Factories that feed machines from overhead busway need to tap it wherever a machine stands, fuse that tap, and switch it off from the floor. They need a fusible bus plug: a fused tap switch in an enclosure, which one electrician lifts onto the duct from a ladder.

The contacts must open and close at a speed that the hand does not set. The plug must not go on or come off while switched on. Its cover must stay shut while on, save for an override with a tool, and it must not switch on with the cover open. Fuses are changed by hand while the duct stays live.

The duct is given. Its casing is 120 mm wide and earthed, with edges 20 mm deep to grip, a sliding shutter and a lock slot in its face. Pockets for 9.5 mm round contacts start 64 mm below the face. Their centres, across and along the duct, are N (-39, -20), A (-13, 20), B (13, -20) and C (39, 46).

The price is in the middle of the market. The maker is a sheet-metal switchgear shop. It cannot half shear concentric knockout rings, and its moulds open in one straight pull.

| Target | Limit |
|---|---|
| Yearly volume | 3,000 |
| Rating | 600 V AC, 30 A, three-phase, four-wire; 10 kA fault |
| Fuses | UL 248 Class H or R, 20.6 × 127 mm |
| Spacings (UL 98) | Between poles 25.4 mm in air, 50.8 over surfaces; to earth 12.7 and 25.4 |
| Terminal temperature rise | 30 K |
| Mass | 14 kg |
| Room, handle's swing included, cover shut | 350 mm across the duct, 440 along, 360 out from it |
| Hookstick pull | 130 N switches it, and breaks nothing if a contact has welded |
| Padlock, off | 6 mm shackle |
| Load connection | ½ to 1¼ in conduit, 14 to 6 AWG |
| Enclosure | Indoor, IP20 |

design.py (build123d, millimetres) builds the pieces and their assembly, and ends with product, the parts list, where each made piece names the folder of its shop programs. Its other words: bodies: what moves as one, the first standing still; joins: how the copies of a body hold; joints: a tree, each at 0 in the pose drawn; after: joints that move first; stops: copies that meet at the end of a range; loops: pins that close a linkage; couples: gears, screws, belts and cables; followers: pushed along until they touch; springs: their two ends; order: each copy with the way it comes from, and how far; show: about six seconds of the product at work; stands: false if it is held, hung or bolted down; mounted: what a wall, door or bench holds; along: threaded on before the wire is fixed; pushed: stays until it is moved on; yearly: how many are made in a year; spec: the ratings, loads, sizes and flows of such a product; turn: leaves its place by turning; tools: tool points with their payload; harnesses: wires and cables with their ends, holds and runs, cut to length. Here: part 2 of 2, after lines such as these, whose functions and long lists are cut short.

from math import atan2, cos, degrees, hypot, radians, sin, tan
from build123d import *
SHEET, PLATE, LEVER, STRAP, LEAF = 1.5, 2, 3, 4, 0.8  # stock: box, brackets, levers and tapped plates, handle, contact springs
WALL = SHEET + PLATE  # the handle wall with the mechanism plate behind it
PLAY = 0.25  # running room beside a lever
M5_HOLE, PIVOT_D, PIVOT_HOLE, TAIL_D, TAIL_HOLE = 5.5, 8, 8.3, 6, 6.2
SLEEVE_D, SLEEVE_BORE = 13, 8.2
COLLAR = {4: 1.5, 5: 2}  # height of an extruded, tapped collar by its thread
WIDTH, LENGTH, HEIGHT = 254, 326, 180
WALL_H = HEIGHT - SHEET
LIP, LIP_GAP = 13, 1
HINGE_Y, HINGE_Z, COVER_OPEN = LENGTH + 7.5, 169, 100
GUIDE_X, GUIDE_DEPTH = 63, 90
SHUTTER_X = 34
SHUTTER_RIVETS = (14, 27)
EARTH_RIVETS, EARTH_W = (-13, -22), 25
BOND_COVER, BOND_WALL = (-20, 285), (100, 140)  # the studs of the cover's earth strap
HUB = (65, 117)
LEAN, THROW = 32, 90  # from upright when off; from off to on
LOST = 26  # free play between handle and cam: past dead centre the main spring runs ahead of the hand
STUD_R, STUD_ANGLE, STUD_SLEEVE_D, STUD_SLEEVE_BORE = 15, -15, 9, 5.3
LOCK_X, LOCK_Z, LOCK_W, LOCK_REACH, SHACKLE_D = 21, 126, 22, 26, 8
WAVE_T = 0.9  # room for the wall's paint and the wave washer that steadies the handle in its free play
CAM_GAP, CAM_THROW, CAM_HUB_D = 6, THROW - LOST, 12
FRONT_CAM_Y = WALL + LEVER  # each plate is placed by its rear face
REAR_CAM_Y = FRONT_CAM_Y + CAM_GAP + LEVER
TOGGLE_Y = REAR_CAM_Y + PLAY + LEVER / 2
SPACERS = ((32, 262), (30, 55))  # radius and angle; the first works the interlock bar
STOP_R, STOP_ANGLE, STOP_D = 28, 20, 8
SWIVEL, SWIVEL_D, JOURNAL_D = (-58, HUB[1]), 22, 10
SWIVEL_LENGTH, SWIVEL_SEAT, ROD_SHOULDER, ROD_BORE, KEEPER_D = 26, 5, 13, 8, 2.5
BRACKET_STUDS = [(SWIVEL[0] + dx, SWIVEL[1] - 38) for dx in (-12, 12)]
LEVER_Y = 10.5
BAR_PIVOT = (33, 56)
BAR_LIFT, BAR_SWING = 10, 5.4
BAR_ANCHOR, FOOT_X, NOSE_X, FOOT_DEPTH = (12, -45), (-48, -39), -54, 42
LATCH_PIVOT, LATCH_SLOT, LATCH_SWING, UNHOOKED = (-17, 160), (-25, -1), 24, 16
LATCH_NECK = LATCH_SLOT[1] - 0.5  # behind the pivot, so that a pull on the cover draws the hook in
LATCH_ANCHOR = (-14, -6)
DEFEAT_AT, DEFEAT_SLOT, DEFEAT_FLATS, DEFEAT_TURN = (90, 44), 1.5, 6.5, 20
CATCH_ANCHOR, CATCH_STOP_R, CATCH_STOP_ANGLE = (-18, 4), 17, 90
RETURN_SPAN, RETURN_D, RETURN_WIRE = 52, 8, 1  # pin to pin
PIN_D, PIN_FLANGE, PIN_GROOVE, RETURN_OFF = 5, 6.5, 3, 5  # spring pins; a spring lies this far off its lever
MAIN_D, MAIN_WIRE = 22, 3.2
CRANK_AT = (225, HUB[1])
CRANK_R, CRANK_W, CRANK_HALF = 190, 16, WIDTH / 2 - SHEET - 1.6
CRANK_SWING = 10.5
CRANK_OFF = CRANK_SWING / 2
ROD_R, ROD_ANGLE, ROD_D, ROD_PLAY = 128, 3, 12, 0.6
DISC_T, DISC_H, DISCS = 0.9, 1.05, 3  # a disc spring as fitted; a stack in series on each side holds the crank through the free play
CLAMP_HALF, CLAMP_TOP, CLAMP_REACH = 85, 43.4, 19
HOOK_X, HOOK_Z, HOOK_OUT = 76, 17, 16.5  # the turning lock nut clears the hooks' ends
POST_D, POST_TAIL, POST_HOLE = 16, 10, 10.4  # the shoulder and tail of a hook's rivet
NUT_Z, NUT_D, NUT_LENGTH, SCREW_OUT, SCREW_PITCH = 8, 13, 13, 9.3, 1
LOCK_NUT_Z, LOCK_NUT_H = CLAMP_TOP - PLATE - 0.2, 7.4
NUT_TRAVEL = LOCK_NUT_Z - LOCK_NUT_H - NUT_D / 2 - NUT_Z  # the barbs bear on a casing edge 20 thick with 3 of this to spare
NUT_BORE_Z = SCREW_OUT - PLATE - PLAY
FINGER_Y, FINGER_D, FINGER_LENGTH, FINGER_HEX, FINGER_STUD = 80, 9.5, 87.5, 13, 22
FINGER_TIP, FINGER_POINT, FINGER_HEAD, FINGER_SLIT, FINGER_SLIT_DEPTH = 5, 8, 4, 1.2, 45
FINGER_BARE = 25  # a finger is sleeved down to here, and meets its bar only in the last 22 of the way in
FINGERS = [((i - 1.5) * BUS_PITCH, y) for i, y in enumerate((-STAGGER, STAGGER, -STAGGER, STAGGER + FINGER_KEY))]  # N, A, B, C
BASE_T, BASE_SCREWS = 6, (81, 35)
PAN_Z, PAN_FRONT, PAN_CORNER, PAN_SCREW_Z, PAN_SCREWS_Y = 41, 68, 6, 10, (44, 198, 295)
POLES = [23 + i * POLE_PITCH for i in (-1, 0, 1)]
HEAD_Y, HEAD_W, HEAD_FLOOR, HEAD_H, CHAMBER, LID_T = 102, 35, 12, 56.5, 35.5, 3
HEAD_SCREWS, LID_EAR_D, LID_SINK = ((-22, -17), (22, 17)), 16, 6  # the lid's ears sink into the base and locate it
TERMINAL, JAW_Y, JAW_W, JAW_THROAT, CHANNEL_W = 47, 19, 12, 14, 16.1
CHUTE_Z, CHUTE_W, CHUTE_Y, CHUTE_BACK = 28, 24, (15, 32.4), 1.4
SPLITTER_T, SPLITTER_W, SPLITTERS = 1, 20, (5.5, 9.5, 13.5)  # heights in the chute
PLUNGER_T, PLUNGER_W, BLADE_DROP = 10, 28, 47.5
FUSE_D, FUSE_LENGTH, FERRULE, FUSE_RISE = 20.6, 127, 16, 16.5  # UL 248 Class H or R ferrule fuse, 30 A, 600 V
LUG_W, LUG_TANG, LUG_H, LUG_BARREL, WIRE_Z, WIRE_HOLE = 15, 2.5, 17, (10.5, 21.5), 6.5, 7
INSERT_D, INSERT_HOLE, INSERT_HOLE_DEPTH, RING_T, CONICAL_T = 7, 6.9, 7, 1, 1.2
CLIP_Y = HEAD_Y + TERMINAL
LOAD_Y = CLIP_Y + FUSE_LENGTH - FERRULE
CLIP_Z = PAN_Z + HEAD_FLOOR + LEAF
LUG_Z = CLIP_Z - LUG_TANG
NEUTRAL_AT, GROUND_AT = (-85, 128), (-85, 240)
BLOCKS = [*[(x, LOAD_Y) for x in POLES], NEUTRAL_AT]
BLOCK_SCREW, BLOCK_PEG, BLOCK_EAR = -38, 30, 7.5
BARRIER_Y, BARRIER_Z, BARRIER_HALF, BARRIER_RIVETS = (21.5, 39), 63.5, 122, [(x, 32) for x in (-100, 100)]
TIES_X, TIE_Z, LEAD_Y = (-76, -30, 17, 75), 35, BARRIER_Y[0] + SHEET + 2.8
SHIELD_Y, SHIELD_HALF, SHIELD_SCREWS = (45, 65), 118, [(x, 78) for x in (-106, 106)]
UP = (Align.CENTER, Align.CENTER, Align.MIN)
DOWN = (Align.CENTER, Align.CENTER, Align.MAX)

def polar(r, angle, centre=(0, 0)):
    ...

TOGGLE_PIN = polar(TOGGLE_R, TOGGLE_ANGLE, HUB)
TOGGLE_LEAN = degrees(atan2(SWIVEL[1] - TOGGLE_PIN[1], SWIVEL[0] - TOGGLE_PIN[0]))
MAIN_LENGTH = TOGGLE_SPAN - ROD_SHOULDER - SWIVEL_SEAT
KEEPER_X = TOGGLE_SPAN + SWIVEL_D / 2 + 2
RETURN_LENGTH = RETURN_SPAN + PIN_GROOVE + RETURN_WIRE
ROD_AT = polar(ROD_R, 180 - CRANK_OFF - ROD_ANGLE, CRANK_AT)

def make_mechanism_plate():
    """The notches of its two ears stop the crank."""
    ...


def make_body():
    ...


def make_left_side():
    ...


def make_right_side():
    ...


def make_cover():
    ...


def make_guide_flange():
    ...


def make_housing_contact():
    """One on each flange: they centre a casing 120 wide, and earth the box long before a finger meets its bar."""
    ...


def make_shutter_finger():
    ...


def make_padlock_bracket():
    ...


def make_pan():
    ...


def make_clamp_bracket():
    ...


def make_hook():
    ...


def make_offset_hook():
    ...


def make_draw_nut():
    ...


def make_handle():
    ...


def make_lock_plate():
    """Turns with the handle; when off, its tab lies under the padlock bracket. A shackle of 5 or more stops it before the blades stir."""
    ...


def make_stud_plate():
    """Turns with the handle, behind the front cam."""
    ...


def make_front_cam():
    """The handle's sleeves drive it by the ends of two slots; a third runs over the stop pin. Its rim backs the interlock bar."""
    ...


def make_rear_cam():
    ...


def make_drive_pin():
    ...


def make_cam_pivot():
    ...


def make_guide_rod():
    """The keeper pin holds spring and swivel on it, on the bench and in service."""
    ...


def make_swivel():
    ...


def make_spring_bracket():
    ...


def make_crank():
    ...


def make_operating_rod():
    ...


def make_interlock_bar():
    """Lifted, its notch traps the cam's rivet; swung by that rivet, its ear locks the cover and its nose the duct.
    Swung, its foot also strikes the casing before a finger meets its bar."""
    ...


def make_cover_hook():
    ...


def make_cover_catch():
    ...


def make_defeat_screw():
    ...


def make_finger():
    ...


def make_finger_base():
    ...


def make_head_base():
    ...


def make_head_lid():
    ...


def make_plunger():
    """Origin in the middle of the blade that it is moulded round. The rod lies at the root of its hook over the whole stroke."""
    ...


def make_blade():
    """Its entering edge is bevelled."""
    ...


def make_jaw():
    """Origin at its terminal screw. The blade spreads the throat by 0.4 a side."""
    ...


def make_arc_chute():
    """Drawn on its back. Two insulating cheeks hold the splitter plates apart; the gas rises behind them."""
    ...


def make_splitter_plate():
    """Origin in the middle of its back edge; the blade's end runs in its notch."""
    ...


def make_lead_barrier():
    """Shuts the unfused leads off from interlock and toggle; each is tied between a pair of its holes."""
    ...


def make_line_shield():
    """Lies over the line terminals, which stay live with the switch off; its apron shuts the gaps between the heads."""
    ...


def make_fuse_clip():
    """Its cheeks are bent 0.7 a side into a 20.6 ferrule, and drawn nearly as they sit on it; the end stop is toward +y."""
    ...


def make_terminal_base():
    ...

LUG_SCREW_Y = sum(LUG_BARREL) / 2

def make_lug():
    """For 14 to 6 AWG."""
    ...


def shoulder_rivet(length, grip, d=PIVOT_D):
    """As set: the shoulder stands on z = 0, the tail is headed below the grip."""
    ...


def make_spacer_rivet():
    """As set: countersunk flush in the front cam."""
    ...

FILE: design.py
def make_hook_rivet():
    """As set: its wide shoulder stands on the clamp bracket, and the hook turns on the outer end."""
    journal = HOOK_OUT + LEVER + 2 * PLAY
    with BuildPart() as rivet:
        Cylinder(POST_D / 2, HOOK_OUT, align=UP)
        Cylinder(PIVOT_D / 2, journal, align=UP)
        Cylinder(POST_TAIL / 2, WALL, align=DOWN)
        with Locations((0, 0, journal)):
            add(dome(PIVOT_D + 5, 2.4, 0.8))
        with Locations((0, 0, -WALL)):
            add(dome(POST_TAIL + 4, 2.4, 1), rotation=(180, 0, 0))
    return rivet.part


def make_lever_rivet():
    return shoulder_rivet(LEVER_Y + PLAY - WALL, WALL)


def make_crank_rivet():
    return shoulder_rivet(WIDTH / 2 - SHEET - CRANK_HALF + LEVER + DISCS * DISC_H, SHEET)


def make_hinge_rivet():
    return shoulder_rivet(LIP_GAP + SHEET + 0.8, SHEET, TAIL_D)


def make_stud_sleeve():
    return make_ring(STUD_SLEEVE_BORE, STUD_SLEEVE_D, FRONT_CAM_Y + WAVE_T)


def make_lever_sleeve():
    return make_ring(SLEEVE_BORE, SLEEVE_D, LEVER_Y - LEVER - WALL - PLAY)


def make_main_spring():
    return make_ring(MAIN_D - 2 * MAIN_WIRE, MAIN_D, MAIN_LENGTH)


def make_return_spring():
    with BuildPart() as coil:
        add(make_ring(RETURN_D - 2 * RETURN_WIRE, RETURN_D, RETURN_LENGTH))
        with Locations(Plane.XZ.shift_origin((0, 0, RETURN_LENGTH / 2))):
            with GridLocations(0, RETURN_SPAN, 1, 2):
                Hole(PIN_D / 2 + 0.2)  # the loops
    return coil.part


# ---- Bought parts
def make_ring(bore, outside, length):
    with BuildPart() as ring:
        Cylinder(outside / 2, length, align=UP)
        Hole(bore / 2)
    return ring.part


def dome(d, height, rim=0):
    with BuildPart() as head:
        with BuildSketch(Plane.XZ):
            with BuildLine():
                crown = TangentArc((0, height), (d / 2, rim), tangent=(1, 0))
                Polyline(crown @ 1, *[(d / 2, 0)] * (rim > 0), (0, 0), crown @ 0)
            make_face()
        revolve(axis=Axis.Z)
    return head.part


def make_screw(d, length, head_d, head_h):
    with BuildPart() as screw:
        add(dome(head_d, head_h, 0.4 * head_h))
        with Locations((0, 0, head_h)):
            for turn in (0, 90):
                Box(head_d / 2, d / 5, head_h / 2, rotation=(0, 0, turn), align=DOWN, mode=Mode.SUBTRACT)
        Cylinder(d / 2, length, align=DOWN)
    return screw.part


def make_set_screw():
    with BuildPart() as screw:
        Cylinder(3, 12, align=DOWN)
        with BuildSketch():
            RegularPolygon(1.5, 6, major_radius=False)
        extrude(amount=-3, mode=Mode.SUBTRACT)
    return screw.part


def make_nut(d, flats, height):
    with BuildPart() as nut:
        with BuildSketch():
            RegularPolygon(flats / 2, 6, major_radius=False)
            Circle(d / 2, mode=Mode.SUBTRACT)
        extrude(amount=height)
    return nut.part


def make_flange_nut():
    with BuildPart() as nut:
        add(make_nut(4, 7, 4.6))
        add(make_ring(4, 10, 1.2))
    return nut.part


def make_rivet(d, grip):
    with BuildPart() as rivet:
        Cylinder(d / 2, grip, align=DOWN)
        add(dome(1.75 * d, 0.6 * d))
        with Locations((0, 0, -grip)):
            add(dome(1.75 * d, 0.6 * d), rotation=(180, 0, 0))
    return rivet.part


def make_stud(d, length, flange=0):
    with BuildPart() as stud:
        Cylinder(d / 2, length, align=UP)
        chamfer(stud.edges().sort_by(Axis.Z)[-1], 0.5)
        if flange:
            Cylinder(flange / 2, 1, align=UP)
    return stud.part


def make_weld_pin(length, groove):
    with BuildPart() as pin:
        add(make_stud(PIN_D, length, PIN_FLANGE))
        with Locations((0, 0, groove - 0.7)):
            add(make_ring(PIN_GROOVE, PIN_D, 1.4), mode=Mode.SUBTRACT)  # takes a spring's loop
    return pin.part


def make_e_clip(groove, t):
    with BuildPart() as clip:
        add(make_ring(groove, 2 * groove, t))
        Box(groove + 1, groove * 5 / 6, 4, align=(Align.MIN, Align.CENTER, Align.CENTER), mode=Mode.SUBTRACT)
    return clip.part


def make_disc_spring():
    with BuildPart() as disc:
        with BuildSketch(Plane.XZ):
            Polygon((8, 0), (8, DISC_T), (4.1, DISC_H), (4.1, DISC_H - DISC_T), align=None)
        revolve(axis=Axis.Z)
    return disc.part


def make_keeper_pin():
    with BuildPart() as pin:
        Cylinder(KEEPER_D / 2, 12)
        Hole(KEEPER_D / 2 - 0.5)
        Box(KEEPER_D, 0.3, 12, align=(Align.MIN, Align.CENTER, Align.CENTER), mode=Mode.SUBTRACT)
    return pin.part


def make_fuse():
    with BuildPart() as fuse:
        Cylinder(FUSE_D / 2 - 0.8, FUSE_LENGTH)
        with Locations(*[(0, 0, way * (FUSE_LENGTH - FERRULE) / 2) for way in (-1, 1)]):
            Cylinder(FUSE_D / 2, FERRULE)
    return fuse.part


# ---- Places in the product, which stands on its guide flanges
def point(x, y, z):
    return [x, y, z + GUIDE_DEPTH]


def at(x, y, z):
    return Pos(*point(x, y, z))


def outward(xz, y, turn=0):
    """On the handle wall's frame, z pointing out of the box."""
    return at(xz[0], y, xz[1]) * Rot(90, 0, 0) * Rot(0, 0, turn)


def inward(xz, y):
    return at(xz[0], y, xz[1]) * Rot(-90, 0, 0)


def sideways(x, y, z, way):
    """z pointing along way * x."""
    return at(x, y, z) * Rot(0, 90 * way, 0)


def plus(a, b):
    return a[0] + b[0], a[1] + b[1]


def strung(start, end, pins):
    """A return spring whose loops lie in the grooves of two pins."""
    way = (Vector(*end) - Vector(*start)).normalized()
    return Plane(Vector(*start) - way * (RETURN_LENGTH - RETURN_SPAN) / 2, x_dir=Vector(pins).cross(way), z_dir=way).location


SIDES = (-1, 1)
ENDS = (Location(), Pos(0, LENGTH, 0) * Rot(0, 0, 180))  # the rear clamp is like the front one
HOOK_Y = -PLATE - HOOK_OUT - PLAY - LEVER / 2
HANDLE_Y = -WAVE_T - STRAP
STUDS = [polar(STUD_R, STUD_ANGLE + turn, HUB) for turn in (0, 180)]
DISC_STACK = [Pos(0, 0, (i + i % 2) * DISC_H) * Rot(180 * (i % 2), 0, 0) for i in range(DISCS)]
CATCH_Z = WALL_H - PLAY
HEADS = [at(x, HEAD_Y, PAN_Z) for x in POLES]
HALVES = (Rot(0, 0, 0), Rot(0, 0, 180))
FLANGES = [at(0, FINGER_Y, 0) * half * Pos(GUIDE_X, 0, 0) for half in HALVES]
CHUTES = [head * half * Pos(0, CHUTE_Y[1], CHUTE_Z) for head in HEADS for half in HALVES]
FINGER_AT = [at(x, FINGER_Y + y, SHEET) for x, y in FINGERS]
RING_Z = BASE_T + 1.6 + 5.2
LUGS = [*[at(x, y, LUG_Z) for x, y in BLOCKS], at(*GROUND_AT, PAN_Z)]
SHORT_STACKS = [*[at(x, HEAD_Y - TERMINAL, CLIP_Z + RING_T) for x in POLES], *[at(x, CLIP_Y, CLIP_Z + LEAF) for x in POLES]]
LONG_STACKS = [*[at(x, LOAD_Y, CLIP_Z + LEAF) for x in POLES], at(*NEUTRAL_AT, CLIP_Z + RING_T), at(*GROUND_AT, PAN_Z + LUG_TANG)]
BASE_SEATS = [*[at(s * BASE_SCREWS[0], FINGER_Y + r * BASE_SCREWS[1], SHEET + BASE_T) for s in SIDES for r in SIDES],
              *[at(x, y + BLOCK_SCREW, PAN_Z + BLOCK_EAR) for x, y in BLOCKS]]
HEAD_SEATS = [head * Pos(*xy, HEAD_H + LID_T - LID_SINK) for head in HEADS for xy in HEAD_SCREWS]
PAN_SEATS = [sideways(s * WIDTH / 2, y, PAN_SCREW_Z, s) for s in SIDES for y in PAN_SCREWS_Y]
BONDS = [at(*BOND_COVER, WALL_H) * Rot(180, 0, 0), outward(BOND_WALL, LENGTH - SHEET)]

BAR_HOOKED, LATCH_HOOKED, CATCH_HOOKED = plus(BAR_PIVOT, BAR_ANCHOR), plus(LATCH_PIVOT, LATCH_ANCHOR), plus(DEFEAT_AT, CATCH_ANCHOR)
BAR_PIN, LATCH_PIN, CATCH_PIN = polar(RETURN_SPAN, 48, BAR_HOOKED), polar(RETURN_SPAN, 163, LATCH_HOOKED), polar(RETURN_SPAN, 90, CATCH_HOOKED)
LATCH_STOP = plus(LATCH_PIVOT, (LATCH_NECK + PIN_D / 2, 12))
CATCH_STOP = polar(CATCH_STOP_R, CATCH_STOP_ANGLE, DEFEAT_AT)
RETURNS = [strung(*[point(x, LEVER_Y + RETURN_OFF, z) for x, z in (BAR_PIN, BAR_HOOKED)], (0, 1, 0)),
           strung(*[point(x, LEVER_Y + RETURN_OFF, z) for x, z in (LATCH_PIN, LATCH_HOOKED)], (0, 1, 0)),
           strung(*[point(x, y, CATCH_Z - LEVER - RETURN_OFF) for x, y in (CATCH_PIN, CATCH_HOOKED)], (0, 0, 1))]
TOGGLE = outward(TOGGLE_PIN, TOGGLE_Y, TOGGLE_LEAN)
MAIN_AT = TOGGLE * Pos(ROD_SHOULDER, 0, 0) * Rot(0, 90, 0)

if __name__ == "__main__":
    flange, bracket, hook, offset_hook, draw_nut = make_guide_flange(), make_clamp_bracket(), make_hook(), make_offset_hook(), make_draw_nut()
    finger, head_base, head_lid, plunger, blade = make_finger(), make_head_base(), make_head_lid(), make_plunger(), make_blade()
    jaw, chute, clip, block, lug, fuse = make_jaw(), make_arc_chute(), make_fuse_clip(), make_terminal_base(), make_lug(), make_fuse()
    weld_pin, lever_pin = make_weld_pin(10, PLAY + LEVER + RETURN_OFF), make_weld_pin(8, RETURN_OFF)
    e_clip, lock_nut, conical = make_e_clip(6, 0.7), make_nut(6, 10, LOCK_NUT_H), make_ring(5.3, 11, CONICAL_T)
    short_screw, long_screw, screw = [make_screw(5, length, 9.5, 3.7) for length in (8, 10, 14)]
    insert = make_ring(5, INSERT_D, 6.5)  # its knurl, 7.4 across, is drawn at the root
    stud, contact, splitter = make_stud(4, 10, 5.5), make_housing_contact(), make_splitter_plate()
    finger_sleeve = make_ring(FINGER_D - 0.08, FINGER_D + 1.2, FINGER_LENGTH - FINGER_HEAD - FINGER_BARE - 0.5)
    assembly = Compound(children=[
        at(0, 0, 0) * make_body(),  # Body-1
        at(-WIDTH / 2, 0, 0) * make_left_side(),  # Left side-1
        at(WIDTH / 2, 0, 0) * make_right_side(),  # Right side-1
        *[place * flange for place in FLANGES],  # Guide flange
        outward((LOCK_X, LOCK_Z), 0) * make_padlock_bracket(),  # Padlock bracket-1
        outward((0, 0), WALL) * make_mechanism_plate(),  # Mechanism plate-1
        *[inward(xz, WALL) * stud for xz in BRACKET_STUDS],  # Weld stud
        *[place * stud for place in BONDS],  # Earth stud
        *[place * Pos(0, 0, 1 + RING_T) * make_ring(4.3, 9, 0.8) for place in BONDS],  # Earth washer
        *[place * Pos(0, 0, 1.8 + RING_T) * make_nut(4, 7, 5) for place in BONDS],  # Earth nut
        *[inward(xz, WALL) * make_weld_pin(16, LEVER_Y + RETURN_OFF - WALL) for xz in (BAR_PIN, LATCH_PIN)],  # Wall pin
        *[inward(xz, LEVER_Y) * lever_pin for xz in (BAR_HOOKED, LATCH_HOOKED)],  # Lever pin
        at(*CATCH_HOOKED, CATCH_Z - LEVER) * Rot(180, 0, 0) * lever_pin,  # Lever pin-3
        inward(LATCH_STOP, WALL) * weld_pin,  # Weld pin-1
        *[at(x, y, WALL_H) * Rot(180, 0, 0) * weld_pin for x, y in (CATCH_PIN, CATCH_STOP)],  # Weld pin
        inward(polar(STOP_R, STOP_ANGLE, HUB), WALL) * make_stud(STOP_D, 5),  # Stop pin-1
        *[place * Rot(0, 0, 180) * contact for place in FLANGES],  # Housing contact
        *[place * Pos(-LEAF, 0, z) * Rot(0, -90, 0) * make_rivet(3, PLATE + LEAF) for place in FLANGES for z in EARTH_RIVETS],  # Contact rivet
        at(SHUTTER_X, 0, 0) * make_shutter_finger(),  # Shutter finger-1
        *[at(SHUTTER_X, y, SHEET) * make_rivet(4, SHEET + STRAP) for y in SHUTTER_RIVETS],  # Shutter rivet
        *[end * outward((0, 0), 0) * bracket for end in ENDS],  # Clamp bracket
        *[end * outward((-HOOK_X, HOOK_Z), HOOK_Y) * offset_hook for end in ENDS],  # Offset hook
        *[end * outward((HOOK_X, HOOK_Z), HOOK_Y) * Rot(0, 180, 0) * hook for end in ENDS],  # Hook
        *[end * outward((s * HOOK_X, HOOK_Z), -PLATE) * make_hook_rivet() for end in ENDS for s in SIDES],  # Hook rivet
        *[end * outward((0, NUT_Z), -PLATE - PLAY) * draw_nut for end in ENDS],  # Draw nut
        *[end * outward((0, NUT_Z), HOOK_Y - LEVER / 2 - PLAY) * e_clip for end in ENDS],  # E-clip
        *[end * at(0, -SCREW_OUT, CLAMP_TOP) * make_screw(6, 40, 10.5, 3.3) for end in ENDS],  # Draw screw
        *[end * at(0, -SCREW_OUT, LOCK_NUT_Z) * Rot(180, 0, 0) * lock_nut for end in ENDS],  # Lock nut
        outward(HUB, HANDLE_Y, -LEAN) * make_handle(),  # Handle-1
        outward(HUB, -WAVE_T) * make_lock_plate(),  # Lock plate-1
        outward(HUB, 0) * make_ring(8.4, 16, 0.5),  # Wave washer-1
        *[outward(xz, HANDLE_Y - STRAP) * make_nut(5, 8, 6.2) for xz in STUDS],  # Handle nut
        outward(HUB, FRONT_CAM_Y + PLATE) * make_stud_plate(),  # Stud plate-1
        *[outward(xz, FRONT_CAM_Y + PLATE) * make_stud(5, 25) for xz in STUDS],  # Handle stud
        *[outward(xz, FRONT_CAM_Y) * make_stud_sleeve() for xz in STUDS],  # Stud sleeve
        outward(HUB, FRONT_CAM_Y) * make_front_cam(),  # Front cam-1
        outward(HUB, REAR_CAM_Y) * make_rear_cam(),  # Rear cam-1
        outward(HUB, REAR_CAM_Y - LEVER) * make_cam_pivot(),  # Cam pivot-1
        *[outward(polar(*spacer, HUB), REAR_CAM_Y - LEVER) * make_spacer_rivet() for spacer in SPACERS],  # Spacer rivet
        TOGGLE * make_guide_rod(),  # Guide rod-1
        TOGGLE * Pos(KEEPER_X, 0, 0) * make_keeper_pin(),  # Keeper pin-1
        inward(TOGGLE_PIN, REAR_CAM_Y) * make_drive_pin(),  # Drive pin-1
        inward(TOGGLE_PIN, REAR_CAM_Y + LEVER + 2 * PLAY + 0.025) * Rot(0, 0, 90) * make_e_clip(10, 1.2),  # Drive clip-1
        MAIN_AT * make_main_spring(),  # Main spring-1
        outward(SWIVEL, WALL + PLAY, TOGGLE_LEAN) * Rot(180, 0, 0) * make_swivel(),  # Swivel-1
        outward(SWIVEL, WALL) * make_spring_bracket(),  # Spring bracket-1
        *[inward(xz, WALL + PLATE) * make_flange_nut() for xz in BRACKET_STUDS],  # Bracket nut
        outward(BAR_PIVOT, LEVER_Y) * make_interlock_bar(),  # Interlock bar-1
        outward(LATCH_PIVOT, LEVER_Y) * make_cover_hook(),  # Cover hook-1
        *[inward(xz, WALL) * make_lever_sleeve() for xz in (BAR_PIVOT, LATCH_PIVOT)],  # Lever sleeve
        *[inward(xz, WALL) * make_lever_rivet() for xz in (BAR_PIVOT, LATCH_PIVOT)],  # Lever rivet
        *[place * make_return_spring() for place in RETURNS],  # Return spring
        at(0, 0, 0) * make_cover(),  # Cover-1
        *[sideways(s * WIDTH / 2, HINGE_Y, HINGE_Z, s) * make_hinge_rivet() for s in SIDES],  # Hinge rivet
        at(*DEFEAT_AT, HEIGHT) * make_defeat_screw(),  # Defeat screw-1
        at(*DEFEAT_AT, CATCH_Z) * make_cover_catch(),  # Cover catch-1
        at(*DEFEAT_AT, CATCH_Z - LEVER - 0.775) * Rot(0, 0, 90) * e_clip,  # E-clip-3
        at(0, *CRANK_AT) * Rot(-CRANK_OFF, 0, 0) * make_crank(),  # Crank-1
        sideways(0, *ROD_AT, 1) * make_operating_rod(),  # Operating rod-1
        *[sideways(s * CRANK_HALF, *CRANK_AT, s) * make_ring(8.4, 16, 1.6) for s in SIDES],  # Crank washer
        *[sideways(s * (CRANK_HALF - LEVER), *CRANK_AT, -s) * place * make_disc_spring() for place in DISC_STACK for s in SIDES],  # Disc spring
        *[sideways(s * (WIDTH / 2 - SHEET), *CRANK_AT, -s) * make_crank_rivet() for s in SIDES],  # Crank rivet
        at(0, 0, 0) * make_lead_barrier(),  # Lead barrier-1
        *[at(x, y, 2 * SHEET) * make_rivet(4, 2 * SHEET) for x, y in BARRIER_RIVETS],  # Barrier rivet
        at(0, FINGER_Y, SHEET) * make_finger_base(),  # Finger base-1
        *[place * finger for place in FINGER_AT],  # Finger
        *[place * Pos(0, 0, FINGER_BARE - FINGER_LENGTH) * finger_sleeve for place in FINGER_AT],  # Finger sleeve
        *[place * Pos(0, 0, BASE_T) * make_ring(6.4, 12, 1.6) for place in FINGER_AT],  # Finger washer
        *[place * Pos(0, 0, BASE_T + 1.6) * make_nut(6, 10, 5.2) for place in FINGER_AT],  # Finger nut
        *[place * Pos(0, 0, RING_Z + RING_T) * make_ring(6.4, 14, 1.5) for place in FINGER_AT],  # Lead washer
        *[place * Pos(0, 0, RING_Z + RING_T + 1.5) * make_nut(6, 10, 5.2) for place in FINGER_AT],  # Lead nut
        *[seat * conical for seat in (*BASE_SEATS, *HEAD_SEATS)],  # Base washer
        *[seat * Pos(0, 0, CONICAL_T) * screw for seat in BASE_SEATS],  # Base screw
        at(0, 0, 0) * make_pan(),  # Pan-1
        *[seat * make_ring(4.3, 8, 0.9) for seat in PAN_SEATS],  # Pan washer
        *[seat * Pos(0, 0, 0.9) * make_screw(4, 8, 7.6, 2.2) for seat in PAN_SEATS],  # Pan screw
        *[head * head_base for head in HEADS],  # Head base
        *[head * Pos(0, s * TERMINAL, HEAD_FLOOR) * Rot(180, 0, 0) * insert for head in HEADS for s in SIDES],  # Insert
        *[head * half * Pos(0, -TERMINAL, HEAD_FLOOR) * jaw for head in HEADS for half in HALVES],  # Jaw
        *[place * Rot(90, 0, 0) * chute for place in CHUTES],  # Arc chute
        *[place * Pos(0, -CHUTE_BACK, z) * splitter for place in CHUTES for z in SPLITTERS],  # Splitter plate
        *[at(x, HEAD_Y, ROD_AT[1] - BLADE_DROP) * plunger for x in POLES],  # Plunger
        *[at(x, HEAD_Y, ROD_AT[1] - BLADE_DROP) * blade for x in POLES],  # Blade
        *[head * Pos(0, 0, HEAD_H) * head_lid for head in HEADS],  # Head lid
        *[seat * Pos(0, 0, CONICAL_T) * make_screw(5, 60, 9.5, 3.7) for seat in HEAD_SEATS],  # Head screw
        *[at(x, y, PAN_Z) * block for x, y in BLOCKS],  # Terminal base
        *[at(x, y, LUG_Z) * Rot(180, 0, 0) * insert for x, y in BLOCKS],  # Insert
        *[place * lug for place in LUGS],  # Lug
        *[place * Pos(0, LUG_SCREW_Y, LUG_H + 5) * make_set_screw() for place in LUGS],  # Lug screw
        *[at(x, y, CLIP_Z) * Rot(0, 0, turn) * clip for y, turn in ((CLIP_Y, 180), (LOAD_Y, 0)) for x in POLES],  # Fuse clip
        *[place * conical for place in (*SHORT_STACKS, *LONG_STACKS)],  # Terminal washer
        *[place * Pos(0, 0, CONICAL_T) * short_screw for place in SHORT_STACKS],  # Terminal screw
        *[place * Pos(0, 0, CONICAL_T) * long_screw for place in LONG_STACKS],  # Load screw
        *[at(x, (CLIP_Y + LOAD_Y) / 2, CLIP_Z + FUSE_RISE) * Rot(90, 0, 0) * fuse for x in POLES],  # Fuse
        at(0, 0, 0) * make_line_shield(),  # Line shield-1
        *[at(x, y, PAN_Z + SHEET) * short_screw for x, y in SHIELD_SCREWS],  # Shield screw
    ])


def made(name, material, finish, **more):
    return {name: {"folder": name.lower().replace(" ", "_"), "material": material, "finish": finish, **more}}


def bought(name, what, material="mild steel S235", finish="zinc steel", **more):
    return {name: {"bought": what, "material": material, "finish": finish, **more}}


def thread(male, d, start, end):
    return {"male": male, "d": d, "pitch": {4: 0.7, 5: 0.8, 6: 1}[d], "from": list(start), "to": list(end)}


def copies(name, *numbers):
    return [f"{name}-{n}" for n in numbers]


def put(names, way, travel=40):
    return {"put": [names] if isinstance(names, str) else names, "from": list(way), "travel": travel}


def hinge(name, on, where, axis, span, **more):
    return {"name": name, "type": "hinge", "on": on, "moves": name, "at": list(where), "axis": list(axis), "range": span, **more}


def slide(name, on, where, axis, span, **more):
    return {**hinge(name, on, where, axis, span, **more), "type": "slide"}


def wall(xz, y):
    return point(xz[0], y, xz[1])


def ends_of(place, length):
    return list(place.position), list((place * Pos(0, 0, length)).position)


def spring(copy, first, second, place, length):
    start, end = ends_of(place, length)
    return {"copy": copy, "from": [first, start], "to": [second, end]}


DC01, S235, S355, TURNING = "steel DC01", "mild steel S235", "structural steel S355", "free-cutting steel 11SMnPb30"
PAINT, ZINC, COPPERED = "#b9c2b8 paint", "zinc steel", "copper plated steel"
WELD_STUD = "weld stud M4 x 10, ISO 13918 PT, steel 4.8, copper plated"
TOP, BELOW, FRONT, REAR, LEFT, RIGHT = (0, 0, 1), (0, 0, -1), (0, -1, 0), (0, 1, 0), (-1, 0, 0), (1, 0, 0)
CLAMPS = ((1, "front", 0, FRONT), (2, "rear", LENGTH, REAR))
PHASES = (1, 2, 3)
WALL_STUDS = [*copies("Weld stud", 1, 2), *copies("Wall pin", 1, 2), "Weld pin-1", "Stop pin-1"]
HOOK_SWING = degrees(atan2(HOOK_Z - NUT_Z, HOOK_X) + atan2(NUT_Z + NUT_TRAVEL - HOOK_Z, HOOK_X))
PLUNGER_TRAVEL = ROD_AT[1] - polar(ROD_R, CRANK_OFF + ROD_ANGLE - CRANK_SWING, CRANK_AT)[1]
DRAW_TURNS = NUT_TRAVEL / SCREW_PITCH * 360


def pinned(name, lever, n, way):
    return {"group": name, "steps": [{"put": [lever]}, put(f"Lever pin-{n}", way)]}


def clamp_steps(n, way):
    hooks = (2 * n - 1, 2 * n)
    return [{"group": f"clamp {n}", "steps": [
        {"put": [f"Clamp bracket-{n}"]}, put(f"Draw nut-{n}", way),
        {"put": [f"Lock nut-{n}"], "path": [[0, 0, -10], [0, 30 * way[1], 0]]}, put(f"Draw screw-{n}", TOP, 50)]},
        put(f"@clamp {n}", way), put(copies("Hook rivet", *hooks), way), put(f"Offset hook-{n}", way), put(f"Hook-{n}", way),
        put(f"E-clip-{n}", LEFT if n == 1 else RIGHT, 12)]


def head_steps(n):
    pair = (2 * n - 1, 2 * n)
    return [{"group": f"head {n}", "steps": [
        {"put": [f"Head base-{n}"]}, put(copies("Insert", *pair), TOP, 60), put(copies("Jaw", *pair), TOP, 60),
        *[step for i, way in zip(pair, (FRONT, REAR)) for step in (
            {"group": f"chute {i}", "steps": [{"put": [f"Arc chute-{i}"]}, put(copies("Splitter plate", 3 * i - 2, 3 * i - 1, 3 * i), way, 20)]},
            put(f"@chute {i}", TOP))],
        {"group": f"plunger {n}", "steps": [{"put": [f"Blade-{n}"]}, put(f"Plunger-{n}", TOP, 60)]},  # it is moulded round the blade
        put(f"@plunger {n}", TOP), put(f"Head lid-{n}", TOP, 100)]},
        {"put": [f"@head {n}"], "path": [[0, 66, 0], [0, 0, 150]]},
        put(copies("Base washer", *[8 + i for i in pair]), TOP, 80), put(copies("Head screw", *pair), TOP, 130)]


def block_steps(n):
    return [{"group": f"block {n}", "steps": [{"put": [f"Terminal base-{n}"]}, put(f"Insert-{n + 6}", TOP)]}, put(f"@block {n}", TOP, 140),
            put(f"Base washer-{n + 4}", TOP), put(f"Base screw-{n + 4}", TOP)]


def lead(net, finger, terminal, where, colour, lengths):
    """From a finger, round the front edge of the pan, to its terminal; tied to the lead barrier on the way."""
    start = (FINGERS[finger - 1][0], FINGER_Y + FINGERS[finger - 1][1], SHEET + RING_Z)
    ring = {"out": list(FRONT), "row": list(TOP)}
    channel = [point(start[0], FINGER_Y - BASE_SCREWS[1] - 5, start[2] + 2)] * (start[1] > FINGER_Y)  # between the base's barriers
    return {"name": f"Lead {net}", "after": "Base screw-1",
            "ends": {"finger": {"on": f"Finger-{finger}", "by": "ring M6", "at": point(*start), **ring},
                     "terminal": {"on": terminal, "by": "ring M5", "at": point(*where, CLIP_Z), "after": "Fuse clip-1", **ring}},
            "holds": {"tie": {"tie": "Lead barrier-1", "at": point(TIES_X[finger - 1], LEAD_Y, TIE_Z), "along": list(TOP)}},
            "runs": [["finger", lengths[0], *channel, "tie", lengths[1], "terminal"]],
            "wires": [[net, "finger.1", "terminal.1", f"AWG8 {colour} 600 V", 30]]}


product = {
    "name": "Fusible bus plug, 30 A 600 V, three-phase four-wire",
    "yearly": 3000,
    "pieces": {
        **made("Body", DC01, PAINT), **made("Left side", DC01, PAINT), **made("Right side", DC01, PAINT), **made("Cover", DC01, PAINT),
        **made("Guide flange", DC01, PAINT, threads=[thread(False, 5, (BASE_SCREWS[0] - GUIDE_X, s * BASE_SCREWS[1], 0),
                                                            (BASE_SCREWS[0] - GUIDE_X, s * BASE_SCREWS[1], -PLATE - COLLAR[5])) for s in SIDES]),
        **made("Padlock bracket", S355, PAINT), **made("Mechanism plate", S235, PAINT), **made("Pan", "galvanised steel DX51D", ZINC),
        **made("Housing contact", "phosphor bronze", "tin", flexible=True), **made("Shutter finger", S235, ZINC),
        **made("Clamp bracket", S355, ZINC), **made("Hook", S355, ZINC), **made("Offset hook", S355, ZINC),
        **made("Draw nut", TURNING, ZINC, threads=[thread(False, 6, *[(0, s * 6, NUT_BORE_Z) for s in SIDES])]),
        **made("Handle", S355, ZINC), **made("Lock plate", S355, ZINC), **made("Stud plate", S235, ZINC),
        **made("Front cam", S355, ZINC), **made("Rear cam", S355, ZINC), **made("Cam pivot", TURNING, ZINC), **made("Drive pin", S355, ZINC),
        **made("Guide rod", S235, ZINC), **made("Swivel", TURNING, ZINC), **made("Spring bracket", S235, ZINC),
        **made("Main spring", "spring steel", "blackened steel"), **made("Return spring", "spring steel", "blackened steel"),
        **made("Crank", S355, ZINC), **made("Operating rod", S355, ZINC), **made("Interlock bar", S355, ZINC),
        **made("Cover hook", S235, ZINC), **made("Cover catch", S235, ZINC),
        **made("Defeat screw", TURNING, "blackened steel"),
        **made("Finger", "copper CuCr1Zr", "silver", threads=[thread(True, 6, (0, 0, FINGER_STUD), (0, 0, 2))]),
        **made("Finger base", "BMC", "#7a2a22 plastic"), **made("Head base", "BMC", "#2b2b2b plastic"),
        **made("Head lid", "BMC", "#2b2b2b plastic"), **made("Plunger", "BMC", "#7a2a22 plastic"),
        **made("Terminal base", "BMC", "#2b2b2b plastic"), **made("Blade", "copper ETP", "silver"),
        **made("Jaw", "beryllium copper", "silver", flexible=True), **made("Fuse clip", "phosphor bronze", "tin", flexible=True),
        **made("Arc chute", "BMC", "#7a2a22 plastic"), **made("Splitter plate", DC01, "nickel"), **made("Lug", "aluminium 6061-T6", "tin"),
        **made("Lead barrier", "PC V0", "clear"), **made("Line shield", "PC V0", "clear"),
        **made("Stud sleeve", TURNING, ZINC), **made("Lever sleeve", TURNING, ZINC),
        **{name: piece for kind in ("Hook", "Lever", "Crank", "Hinge", "Spacer")
           for name, piece in made(f"{kind} rivet", "cold-heading steel C10C", ZINC, set=True).items()},
        **bought("Fuse", "cartridge fuse Class RK5, 30 A 600 V, 200 kA, 20.6 x 127", "copper", "#d9cfb4 plastic", grams=85),
        **bought("Weld stud", WELD_STUD, finish=COPPERED, threads=[thread(True, 4, (0, 0, 2), (0, 0, 10))]),
        **bought("Earth stud", WELD_STUD, finish=COPPERED, threads=[thread(True, 4, (0, 0, 2), (0, 0, 10))]),
        **bought("Weld pin", "weld pin 5 x 10 with spring groove", finish=COPPERED),
        **bought("Wall pin", "weld pin 5 x 16 with spring groove", finish=COPPERED),
        **bought("Lever pin", "weld pin 5 x 8 with spring groove"),
        **bought("Insert", "press-in knurled brass insert M5 x 6.5, for thermosets", "brass C360", "brass",
                 threads=[thread(False, 5, (0, 0, 0), (0, 0, 6.5))]),
        **bought("Stop pin", "weld pin 8 x 5", finish=COPPERED),
        **bought("Keeper pin", "slotted spring pin ISO 8752 2.5 x 12, heavy duty, 4.38 kN", "spring steel", "blackened steel", flexible=True),
        **bought("Disc spring", "disc spring DIN 2093 A, 16 x 8.2 x 0.9, 1010 N", "spring steel", "blackened steel"),
        **bought("Finger sleeve", "heat-shrink sleeve 12.7/6.4 x 58, PVC, 600 V, 105 C", "PVC", "black plastic", flexible=True),
        **bought("Terminal washer", "conical spring washer DIN 6796 M5", "spring steel"),
        **bought("Base washer", "conical spring washer DIN 6796 M5", "spring steel"),
        **bought("Lead washer", "conical spring washer DIN 6796 M6", "spring steel"),
        **bought("Pan washer", "serrated lock washer M4, DIN 6798 A, 4.3 x 8", "spring steel"),
        **bought("Bracket nut", "serrated flange nut M4, class 8, zinc plated", threads=[thread(False, 4, (0, 0, 0), (0, 0, 4.6))]),
        **bought("Draw screw", "ISO7380 M6x40 10.9", "bolt steel 23MnB4"),
        **bought("Finger nut", "ISO4032 M6", "brass C360", "brass"), **bought("Lead nut", "ISO4032 M6", "brass C360", "brass"),
        **{name: {"bought": size} for name, size in {
            "Contact rivet": "RIVET 3x2.8", "Shutter rivet": "RIVET 4x5.5", "Barrier rivet": "RIVET 4x3",
            "E-clip": "DIN6799 6", "Drive clip": "DIN6799 10", "Shield screw": "ISO7045 M5x8",
            "Lock nut": "ISO7040 M6", "Handle nut": "ISO7040 M5", "Handle stud": "STUD M5x25", "Earth washer": "ISO7089 M4",
            "Earth nut": "ISO10511 M4", "Crank washer": "ISO7089 M8", "Wave washer": "DIN137 M8", "Finger washer": "ISO7089 M6",
            "Base screw": "ISO7045 M5x14", "Pan screw": "ISO7380 M4x8", "Head screw": "ISO7045 M5x60",
            "Lug screw": "ISO4026 M6x12", "Terminal screw": "ISO7045 M5x8", "Load screw": "ISO7045 M5x10"}.items()}},
    "bodies": {
        "box": ["Body-1"],
        "cover": ["Cover-1", *copies("Weld pin", 2, 3), "Earth stud-1", "Earth washer-1", "Earth nut-1"],
        "catch": ["Cover catch-1", "Lever pin-3", "Defeat screw-1", "E-clip-3"],
        "cover hook": ["Cover hook-1", "Lever pin-2"],
        "handle": ["Handle-1", "Lock plate-1", "Stud plate-1", *copies("Handle nut", 1, 2), *copies("Handle stud", 1, 2), *copies("Stud sleeve", 1, 2)],
        "cam": ["Front cam-1", "Rear cam-1", "Cam pivot-1", "Drive pin-1", "Drive clip-1", *copies("Spacer rivet", 1, 2)],
        "guide rod": ["Guide rod-1", "Keeper pin-1", "Main spring-1"],  # only the spring's near end moves with the rod
        "swivel": ["Swivel-1"], "bar": ["Interlock bar-1", "Lever pin-1"], "crank": ["Crank-1", "Operating rod-1"],
        **{f"pole {n}": [f"Plunger-{n}", f"Blade-{n}"] for n in PHASES},
        **{f"{end} {body}": names for n, end, _, _ in CLAMPS for body, names in {
            "screw": [f"Draw screw-{n}", f"Lock nut-{n}"], "nut": [f"Draw nut-{n}", f"E-clip-{n}"],
            "offset hook": [f"Offset hook-{n}"], "hook": [f"Hook-{n}"]}.items()}},
    "joins": [
        *[[name, "Body-1", "weld"] for name in ("Left side-1", "Right side-1", "Mechanism plate-1", "Padlock bracket-1",
                                                *copies("Guide flange", 1, 2))],  # spot welds
        *[[name, "Mechanism plate-1", "weld"] for name in WALL_STUDS], ["Earth stud-2", "Body-1", "weld"],  # stud welds
        *[[name, "Cover-1", "weld"] for name in (*copies("Weld pin", 2, 3), "Earth stud-1")],
        *[[f"Lever pin-{n}", lever, "weld"] for n, lever in enumerate(("Interlock bar-1", "Cover hook-1", "Cover catch-1"), 1)],
        ["Operating rod-1", "Crank-1", "weld"], ["Drive pin-1", "Rear cam-1", "weld"],  # plug welds
        *[[name, "Stud plate-1", "press"] for name in copies("Handle stud", 1, 2)],  # self-clinching
        *[[name, cam, "stake"] for name in copies("Spacer rivet", 1, 2) for cam in ("Front cam-1", "Rear cam-1")],
        ["Keeper pin-1", "Guide rod-1", "press"], *[[f"Finger sleeve-{n}", f"Finger-{n}", "press"] for n in range(1, 5)],  # shrunk on
        *[[name, "Body-1", "stake"] for name in (*copies("Hook rivet", 1, 2, 3, 4), *copies("Lever rivet", 1, 2))],
        *[[f"{name}-{n}", side, "stake"] for name in ("Crank rivet", "Hinge rivet") for n, side in ((1, "Left side-1"), (2, "Right side-1"))],
        *[[f"Insert-{n}", f"Head base-{(n + 1) // 2}" if n < 7 else f"Terminal base-{n - 6}", "press"] for n in range(1, 11)],
        *[[f"Plunger-{n}", f"Blade-{n}", "overmould"] for n in PHASES],
        *[[f"Fuse clip-{n + row}", f"Fuse-{n}", "clamp"] for n in PHASES for row in (0, 3)]],

    "joints": [
        hinge("cover hook", "box", wall(LATCH_PIVOT, LEVER_Y), FRONT, [0, LATCH_SWING]),
        hinge("cover", "box", point(0, HINGE_Y, HINGE_Z), LEFT, [0, COVER_OPEN], after={"cover hook": UNHOOKED}, holds_by="hand"),
        hinge("catch", "cover", point(*DEFEAT_AT, HEIGHT), TOP, [0, DEFEAT_TURN]),
        hinge("cam", "box", wall(HUB, FRONT_CAM_Y), FRONT, [0, CAM_THROW]),
        hinge("handle", "cam", wall(HUB, 0), FRONT, [0, LOST], holds_by=["Wave washer-1", "Lock plate-1"]),  # its free play on the cam's pivot
        hinge("swivel", "box", wall(SWIVEL, TOGGLE_Y), FRONT, [-46, 1]),
        slide("guide rod", "swivel", wall(SWIVEL, TOGGLE_Y), (*polar(1, TOGGLE_LEAN)[:1], 0, polar(1, TOGGLE_LEAN)[1]), [0, 15.5]),
        {**hinge("bar", "box", wall(BAR_PIVOT, LEVER_Y), TOP, {"slide": [0, BAR_LIFT], "turn": [0, BAR_SWING]}),
         "type": "turn-slide", "about": list(REAR)},
        hinge("crank", "box", point(0, *CRANK_AT), RIGHT, [0, CRANK_SWING], holds_by=["Disc spring-1", "Crank-1"]),  # both press
        *[slide(f"pole {n}", "box", point(x, HEAD_Y, ROD_AT[1]), BELOW, [0, PLUNGER_TRAVEL]) for n, x in zip(PHASES, POLES)],
        *[joint for n, end, y, way in CLAMPS for joint in (
            hinge(f"{end} screw", "box", point(0, y + way[1] * SCREW_OUT, CLAMP_TOP), BELOW, [0, DRAW_TURNS]),
            slide(f"{end} nut", "box", point(0, y + way[1] * SCREW_OUT, NUT_Z), TOP, [0, NUT_TRAVEL]),
            hinge(f"{end} offset hook", "box", point(way[1] * HOOK_X, y, HOOK_Z), way, [0, HOOK_SWING]),
            hinge(f"{end} hook", "box", point(-way[1] * HOOK_X, y, HOOK_Z), way, [-HOOK_SWING, 0]))]],
    "stops": [
        *[{"joint": "handle", "at": angle, "between": ["Stud sleeve-1", "Front cam-1"]} for angle in (0, LOST)],
        *[{"joint": "cam", "at": angle, "between": ["Front cam-1", "Stop pin-1"]} for angle in (0, CAM_THROW)],
        *[{"joint": "crank", "at": angle, "between": ["Crank-1", "Mechanism plate-1"]} for angle in (0, CRANK_SWING)],
        {"joint": "cover", "at": 0, "between": ["Cover-1", "Body-1"]},
        {"joint": "cover", "at": COVER_OPEN, "between": ["Cover-1", "Left side-1"]},
        {"joint": "cover hook", "at": 0, "between": ["Cover hook-1", "Weld pin-1"]},
        {"joint": "cover hook", "at": LATCH_SWING, "between": ["Cover hook-1", "Weld pin-1"]},
        {"joint": "catch", "at": 0, "between": ["Cover catch-1", "Weld pin-3"]},
        {"joint": "catch", "at": DEFEAT_TURN, "between": ["Cover catch-1", "Weld pin-3"]},
        *[{"joint": f"{end} nut", "at": z, "between": [f"Draw nut-{n}", f"{stop}-{n}"]}
          for n, end, _, _ in CLAMPS for z, stop in ((0, "Clamp bracket"), (NUT_TRAVEL, "Lock nut"))]],
    "loops": [
        {"between": ["guide rod", "cam"], "at": wall(TOGGLE_PIN, TOGGLE_Y), "axis": list(REAR)},
        *[{"between": [f"{end} {hook}", f"{end} nut"], "type": "slot", "at": point(0, y - way[1] * HOOK_Y, NUT_Z), "axis": list(REAR),
           "along": [s * way[1] * HOOK_X, 0, HOOK_Z - NUT_Z]} for _, end, y, way in CLAMPS for s, hook in ((1, "offset hook"), (-1, "hook"))]],
    "couples": [
        *[{"follows": f"pole {n}", "drive": "crank", "ratio": PLUNGER_TRAVEL / CRANK_SWING, "between": [f"Plunger-{n}", "Operating rod-1"]}
          for n in PHASES],  # the rod runs in the plunger's hook, so the stroke is a sine of the crank's angle
        *[{"follows": f"{end} nut", "drive": f"{end} screw", "ratio": SCREW_PITCH / 360, "between": [f"Draw nut-{n}", f"Draw screw-{n}"]}
          for n, end, _, _ in CLAMPS]],
    "followers": [
        {"joint": "crank", "between": ["Crank-1", "Drive pin-1"], "pushed": True},
        {"joint": "bar.slide", "between": ["Interlock bar-1", "Cover-1"], "toward": 1},
        {"joint": "bar.turn", "between": ["Interlock bar-1", "Spacer rivet-1"], "pushed": True}],  # its spring helps it back
    "springs": [
        spring("Main spring-1", "guide rod", "swivel", MAIN_AT, MAIN_LENGTH),
        spring("Return spring-1", "box", "bar", RETURNS[0], RETURN_LENGTH),
        spring("Return spring-2", "box", "cover hook", RETURNS[1], RETURN_LENGTH),
        spring("Return spring-3", "cover", "catch", RETURNS[2], RETURN_LENGTH)],
    "harnesses": [
        lead("N", 1, "Lug-4", NEUTRAL_AT, "white", (62, 110)),
        *[lead(f"L{n}", n + 1, f"Jaw-{2 * n - 1}", (x, HEAD_Y - TERMINAL), colour, lengths)
          for n, x, colour, lengths in zip(PHASES, POLES, ("black", "red", "blue"), ((84, 33), (34, 34), (128, 33)))],
        {"name": "Cover earth", "after": "Hinge rivet-2",
         "ends": {"cover": {"on": "Earth stud-1", "by": "ring M4", "at": point(*BOND_COVER, WALL_H - 1), "out": list(RIGHT), "row": list(BELOW)},
                  "box": {"on": "Earth stud-2", "by": "ring M4", "at": wall(BOND_WALL, LENGTH - SHEET - 1), "out": list(LEFT), "row": list(FRONT)}},
         "runs": [["cover", 170, "box"]], "wires": [["PE", "cover.1", "box.1", "AWG10 flex green-yellow"]]}],
    "order": [
        {"put": ["Body-1"]}, put("Mechanism plate-1", REAR), put("Padlock bracket-1", FRONT), put(WALL_STUDS, REAR), put("Earth stud-2", FRONT),
        put(copies("Guide flange", 1, 2), BELOW), put("Left side-1", LEFT), put("Right side-1", RIGHT),
        *[put(names, way, 20) for n, way in ((1, LEFT), (2, RIGHT)) for names in (f"Housing contact-{n}", copies("Contact rivet", 2 * n - 1, 2 * n))],
        put("Shutter finger-1", BELOW), put(copies("Shutter rivet", 1, 2), TOP),
        *[step for n, _, _, way in CLAMPS for step in clamp_steps(n, way)],
        put(copies("Lever sleeve", 1, 2), REAR), pinned("hook", "Cover hook-1", 2, REAR), put("@hook", REAR),
        put("Lever rivet-2", REAR), put("Return spring-2", REAR),
        {"group": "cam", "steps": [
            {"put": ["Rear cam-1"]}, put("Drive pin-1", REAR), put("Guide rod-1", REAR), put("Drive clip-1", TOP, 20),
            put(["Cam pivot-1", *copies("Spacer rivet", 1, 2)], FRONT), pinned("bar", "Interlock bar-1", 1, REAR), put("@bar", FRONT),
            {"group": "studs", "steps": [{"put": ["Stud plate-1"]}, put(copies("Handle stud", 1, 2), REAR)]}, put("@studs", FRONT),
            put("Front cam-1", FRONT),
            *[put(name, (polar(1, TOGGLE_LEAN)[0], 0, polar(1, TOGGLE_LEAN)[1]), 100) for name in ("Main spring-1", "Swivel-1")],
            put("Keeper pin-1", REAR)]},
        {"put": ["@cam"], "turn": {"at": point(0, 0, SHEET / 2), "axis": list(LEFT), "angle": 12},
         "path": [[0, 10, 47], [0, 20, 0], [0, 0, 170]]},
        put("Lever rivet-1", REAR), put("Return spring-1", REAR),
        put("Spring bracket-1", REAR), put(copies("Bracket nut", 1, 2), REAR),
        put(copies("Stud sleeve", 1, 2), FRONT), put("Wave washer-1", FRONT), put("Lock plate-1", FRONT), put("Handle-1", FRONT),
        put(copies("Handle nut", 1, 2), FRONT),
        {"put": ["Lead barrier-1"], "path": [[0, 30, 0], [0, 0, 180]]}, put(copies("Barrier rivet", 1, 2), BELOW),
        {"group": "fingers", "steps": [
            {"put": ["Finger base-1"]}, put(copies("Finger", 1, 2, 3, 4), BELOW, 50), put(copies("Finger sleeve", 1, 2, 3, 4), BELOW, 90),
            put(copies("Finger washer", 1, 2, 3, 4), TOP), put(copies("Finger nut", 1, 2, 3, 4), TOP)]},
        {"put": ["@fingers"], "path": [[0, 0, 22], [0, 6, 0], [0, 0, 70], [0, 30, 0], [0, 0, 180]]},
        put(copies("Base washer", 1, 2, 3, 4), TOP), put(copies("Base screw", 1, 2, 3, 4), TOP),
        put(copies("Lead washer", 1, 2, 3, 4), TOP), put(copies("Lead nut", 1, 2, 3, 4), TOP),
        {"put": ["Pan-1"], "path": [[0, 0, 20], [0, 10, 0], [0, 0, 170]]},
        *[put(copies(name, *numbers), way) for numbers, way in (((1, 2, 3), LEFT), ((4, 5, 6), RIGHT)) for name in ("Pan washer", "Pan screw")],
        *block_steps(4),
        {"group": "crank", "steps": [{"put": ["Crank-1"]}, put("Operating rod-1", RIGHT, 260)]},
        {"put": ["@crank"], "path": [[0, 25, 0], [0, 0, 110]]}, put(copies("Crank washer", 1, 2), TOP, 100),
        *[put(copies("Disc spring", 2 * i + 1, 2 * i + 2), TOP, 100) for i in range(DISCS)],
        put("Crank rivet-1", RIGHT), put("Crank rivet-2", LEFT),
        *[step for n in reversed(PHASES) for step in head_steps(n)],
        *[step for n in PHASES for step in block_steps(n)],
        put(copies("Lug", 1, 2, 3, 4, 5), TOP), put(copies("Lug screw", 1, 2, 3, 4, 5), TOP), put(copies("Fuse clip", *range(1, 7)), TOP),
        put(copies("Terminal washer", *range(1, 12)), TOP), put([*copies("Terminal screw", *range(1, 7)), *copies("Load screw", *range(1, 6))], TOP),
        put("Line shield-1", TOP, 140), put(copies("Shield screw", 1, 2), TOP), put(copies("Fuse", *PHASES), TOP, 120),
        {"group": "cover", "steps": [
            {"put": ["Cover-1"]}, put([*copies("Weld pin", 2, 3), "Earth stud-1"], BELOW), put("Defeat screw-1", TOP),
            pinned("catch", "Cover catch-1", 3, BELOW), put("@catch", BELOW), put("E-clip-3", FRONT, 12), put("Return spring-3", BELOW),
            put("Earth washer-1", BELOW), put("Earth nut-1", BELOW)]},
        put("Earth washer-2", FRONT), put("Earth nut-2", FRONT),  # both earth nuts go on last, over the strap, with the cover open
        put("@cover", TOP), put("Hinge rivet-1", LEFT), put("Hinge rivet-2", RIGHT)],
    "show": [
        {"move": {"front screw": DRAW_TURNS, "rear screw": DRAW_TURNS}, "seconds": 1, "steady": True},
        {"move": {"cover hook": UNHOOKED}, "seconds": 0.3}, {"move": {"cover": COVER_OPEN}, "seconds": 1.3},
        {"move": {"cover": 0}, "seconds": 1.2}, {"move": {"cover hook": 0}, "seconds": 0.2},
        {"move": {"handle": LOST}, "seconds": 0.3}, {"move": {"cam": CAM_THROW / 2}, "seconds": 0.6},  # the hand loads the spring
        {"move": {"cam": CAM_THROW, "handle": 0}, "seconds": 0.1}, {"move": {"handle": LOST}, "seconds": 0.4},  # the cam snaps on
        {"move": {"handle": 0}, "seconds": 0.3}, {"move": {"cam": CAM_THROW / 2}, "seconds": 0.6},
        {"move": {"cam": 0, "handle": LOST}, "seconds": 0.1}, {"move": {"handle": 0}, "seconds": 0.3}],  # and off
    "stands": False,
    "mounted": ["Body-1"],  # the duct carries it by the four hooks and the guide flanges
    "spec": {
        "volts": 600, "amps": 30, "hz": 60, "ka": 10, "watts_lost": 20, "cooling": "AN",
        "ip": 20,  # only on its duct, with a conduit in the open knockout
        "grams": 12300,
        "mates": [["Fuse clip-1", "Class H or R 30 A 600 V fuse clips"], ["Finger-2", "busway plug-in pocket"], ["Finger-2", "stud M6"],
                  ["Guide flange-1", "busway casing"], ["Hook-1", "busway casing edge"], ["Housing contact-1", "busway casing earth"],
                  ["Left side-1", "conduit knockouts 1/2, 3/4, 1, 1 1/4 and 2 in"], ["Lug-1", "wire 14 to 6 AWG"]],
        "swap": {"pull": list(TOP), "grip": "Body-1", "release": ["front screw", "rear screw"], "live": False, "tools": True},
        "work": [{"drive": "cam", "by": "arm", "out": "pole 2", "travel": round(PLUNGER_TRAVEL)}],
        "loads": [*[{"joint": joint, "newtons": 130} for joint in ("handle", "cam")],
                  *[{"joint": f"{end} screw", "newton_metres": 1} for _, end, _, _ in CLAMPS]]},
}
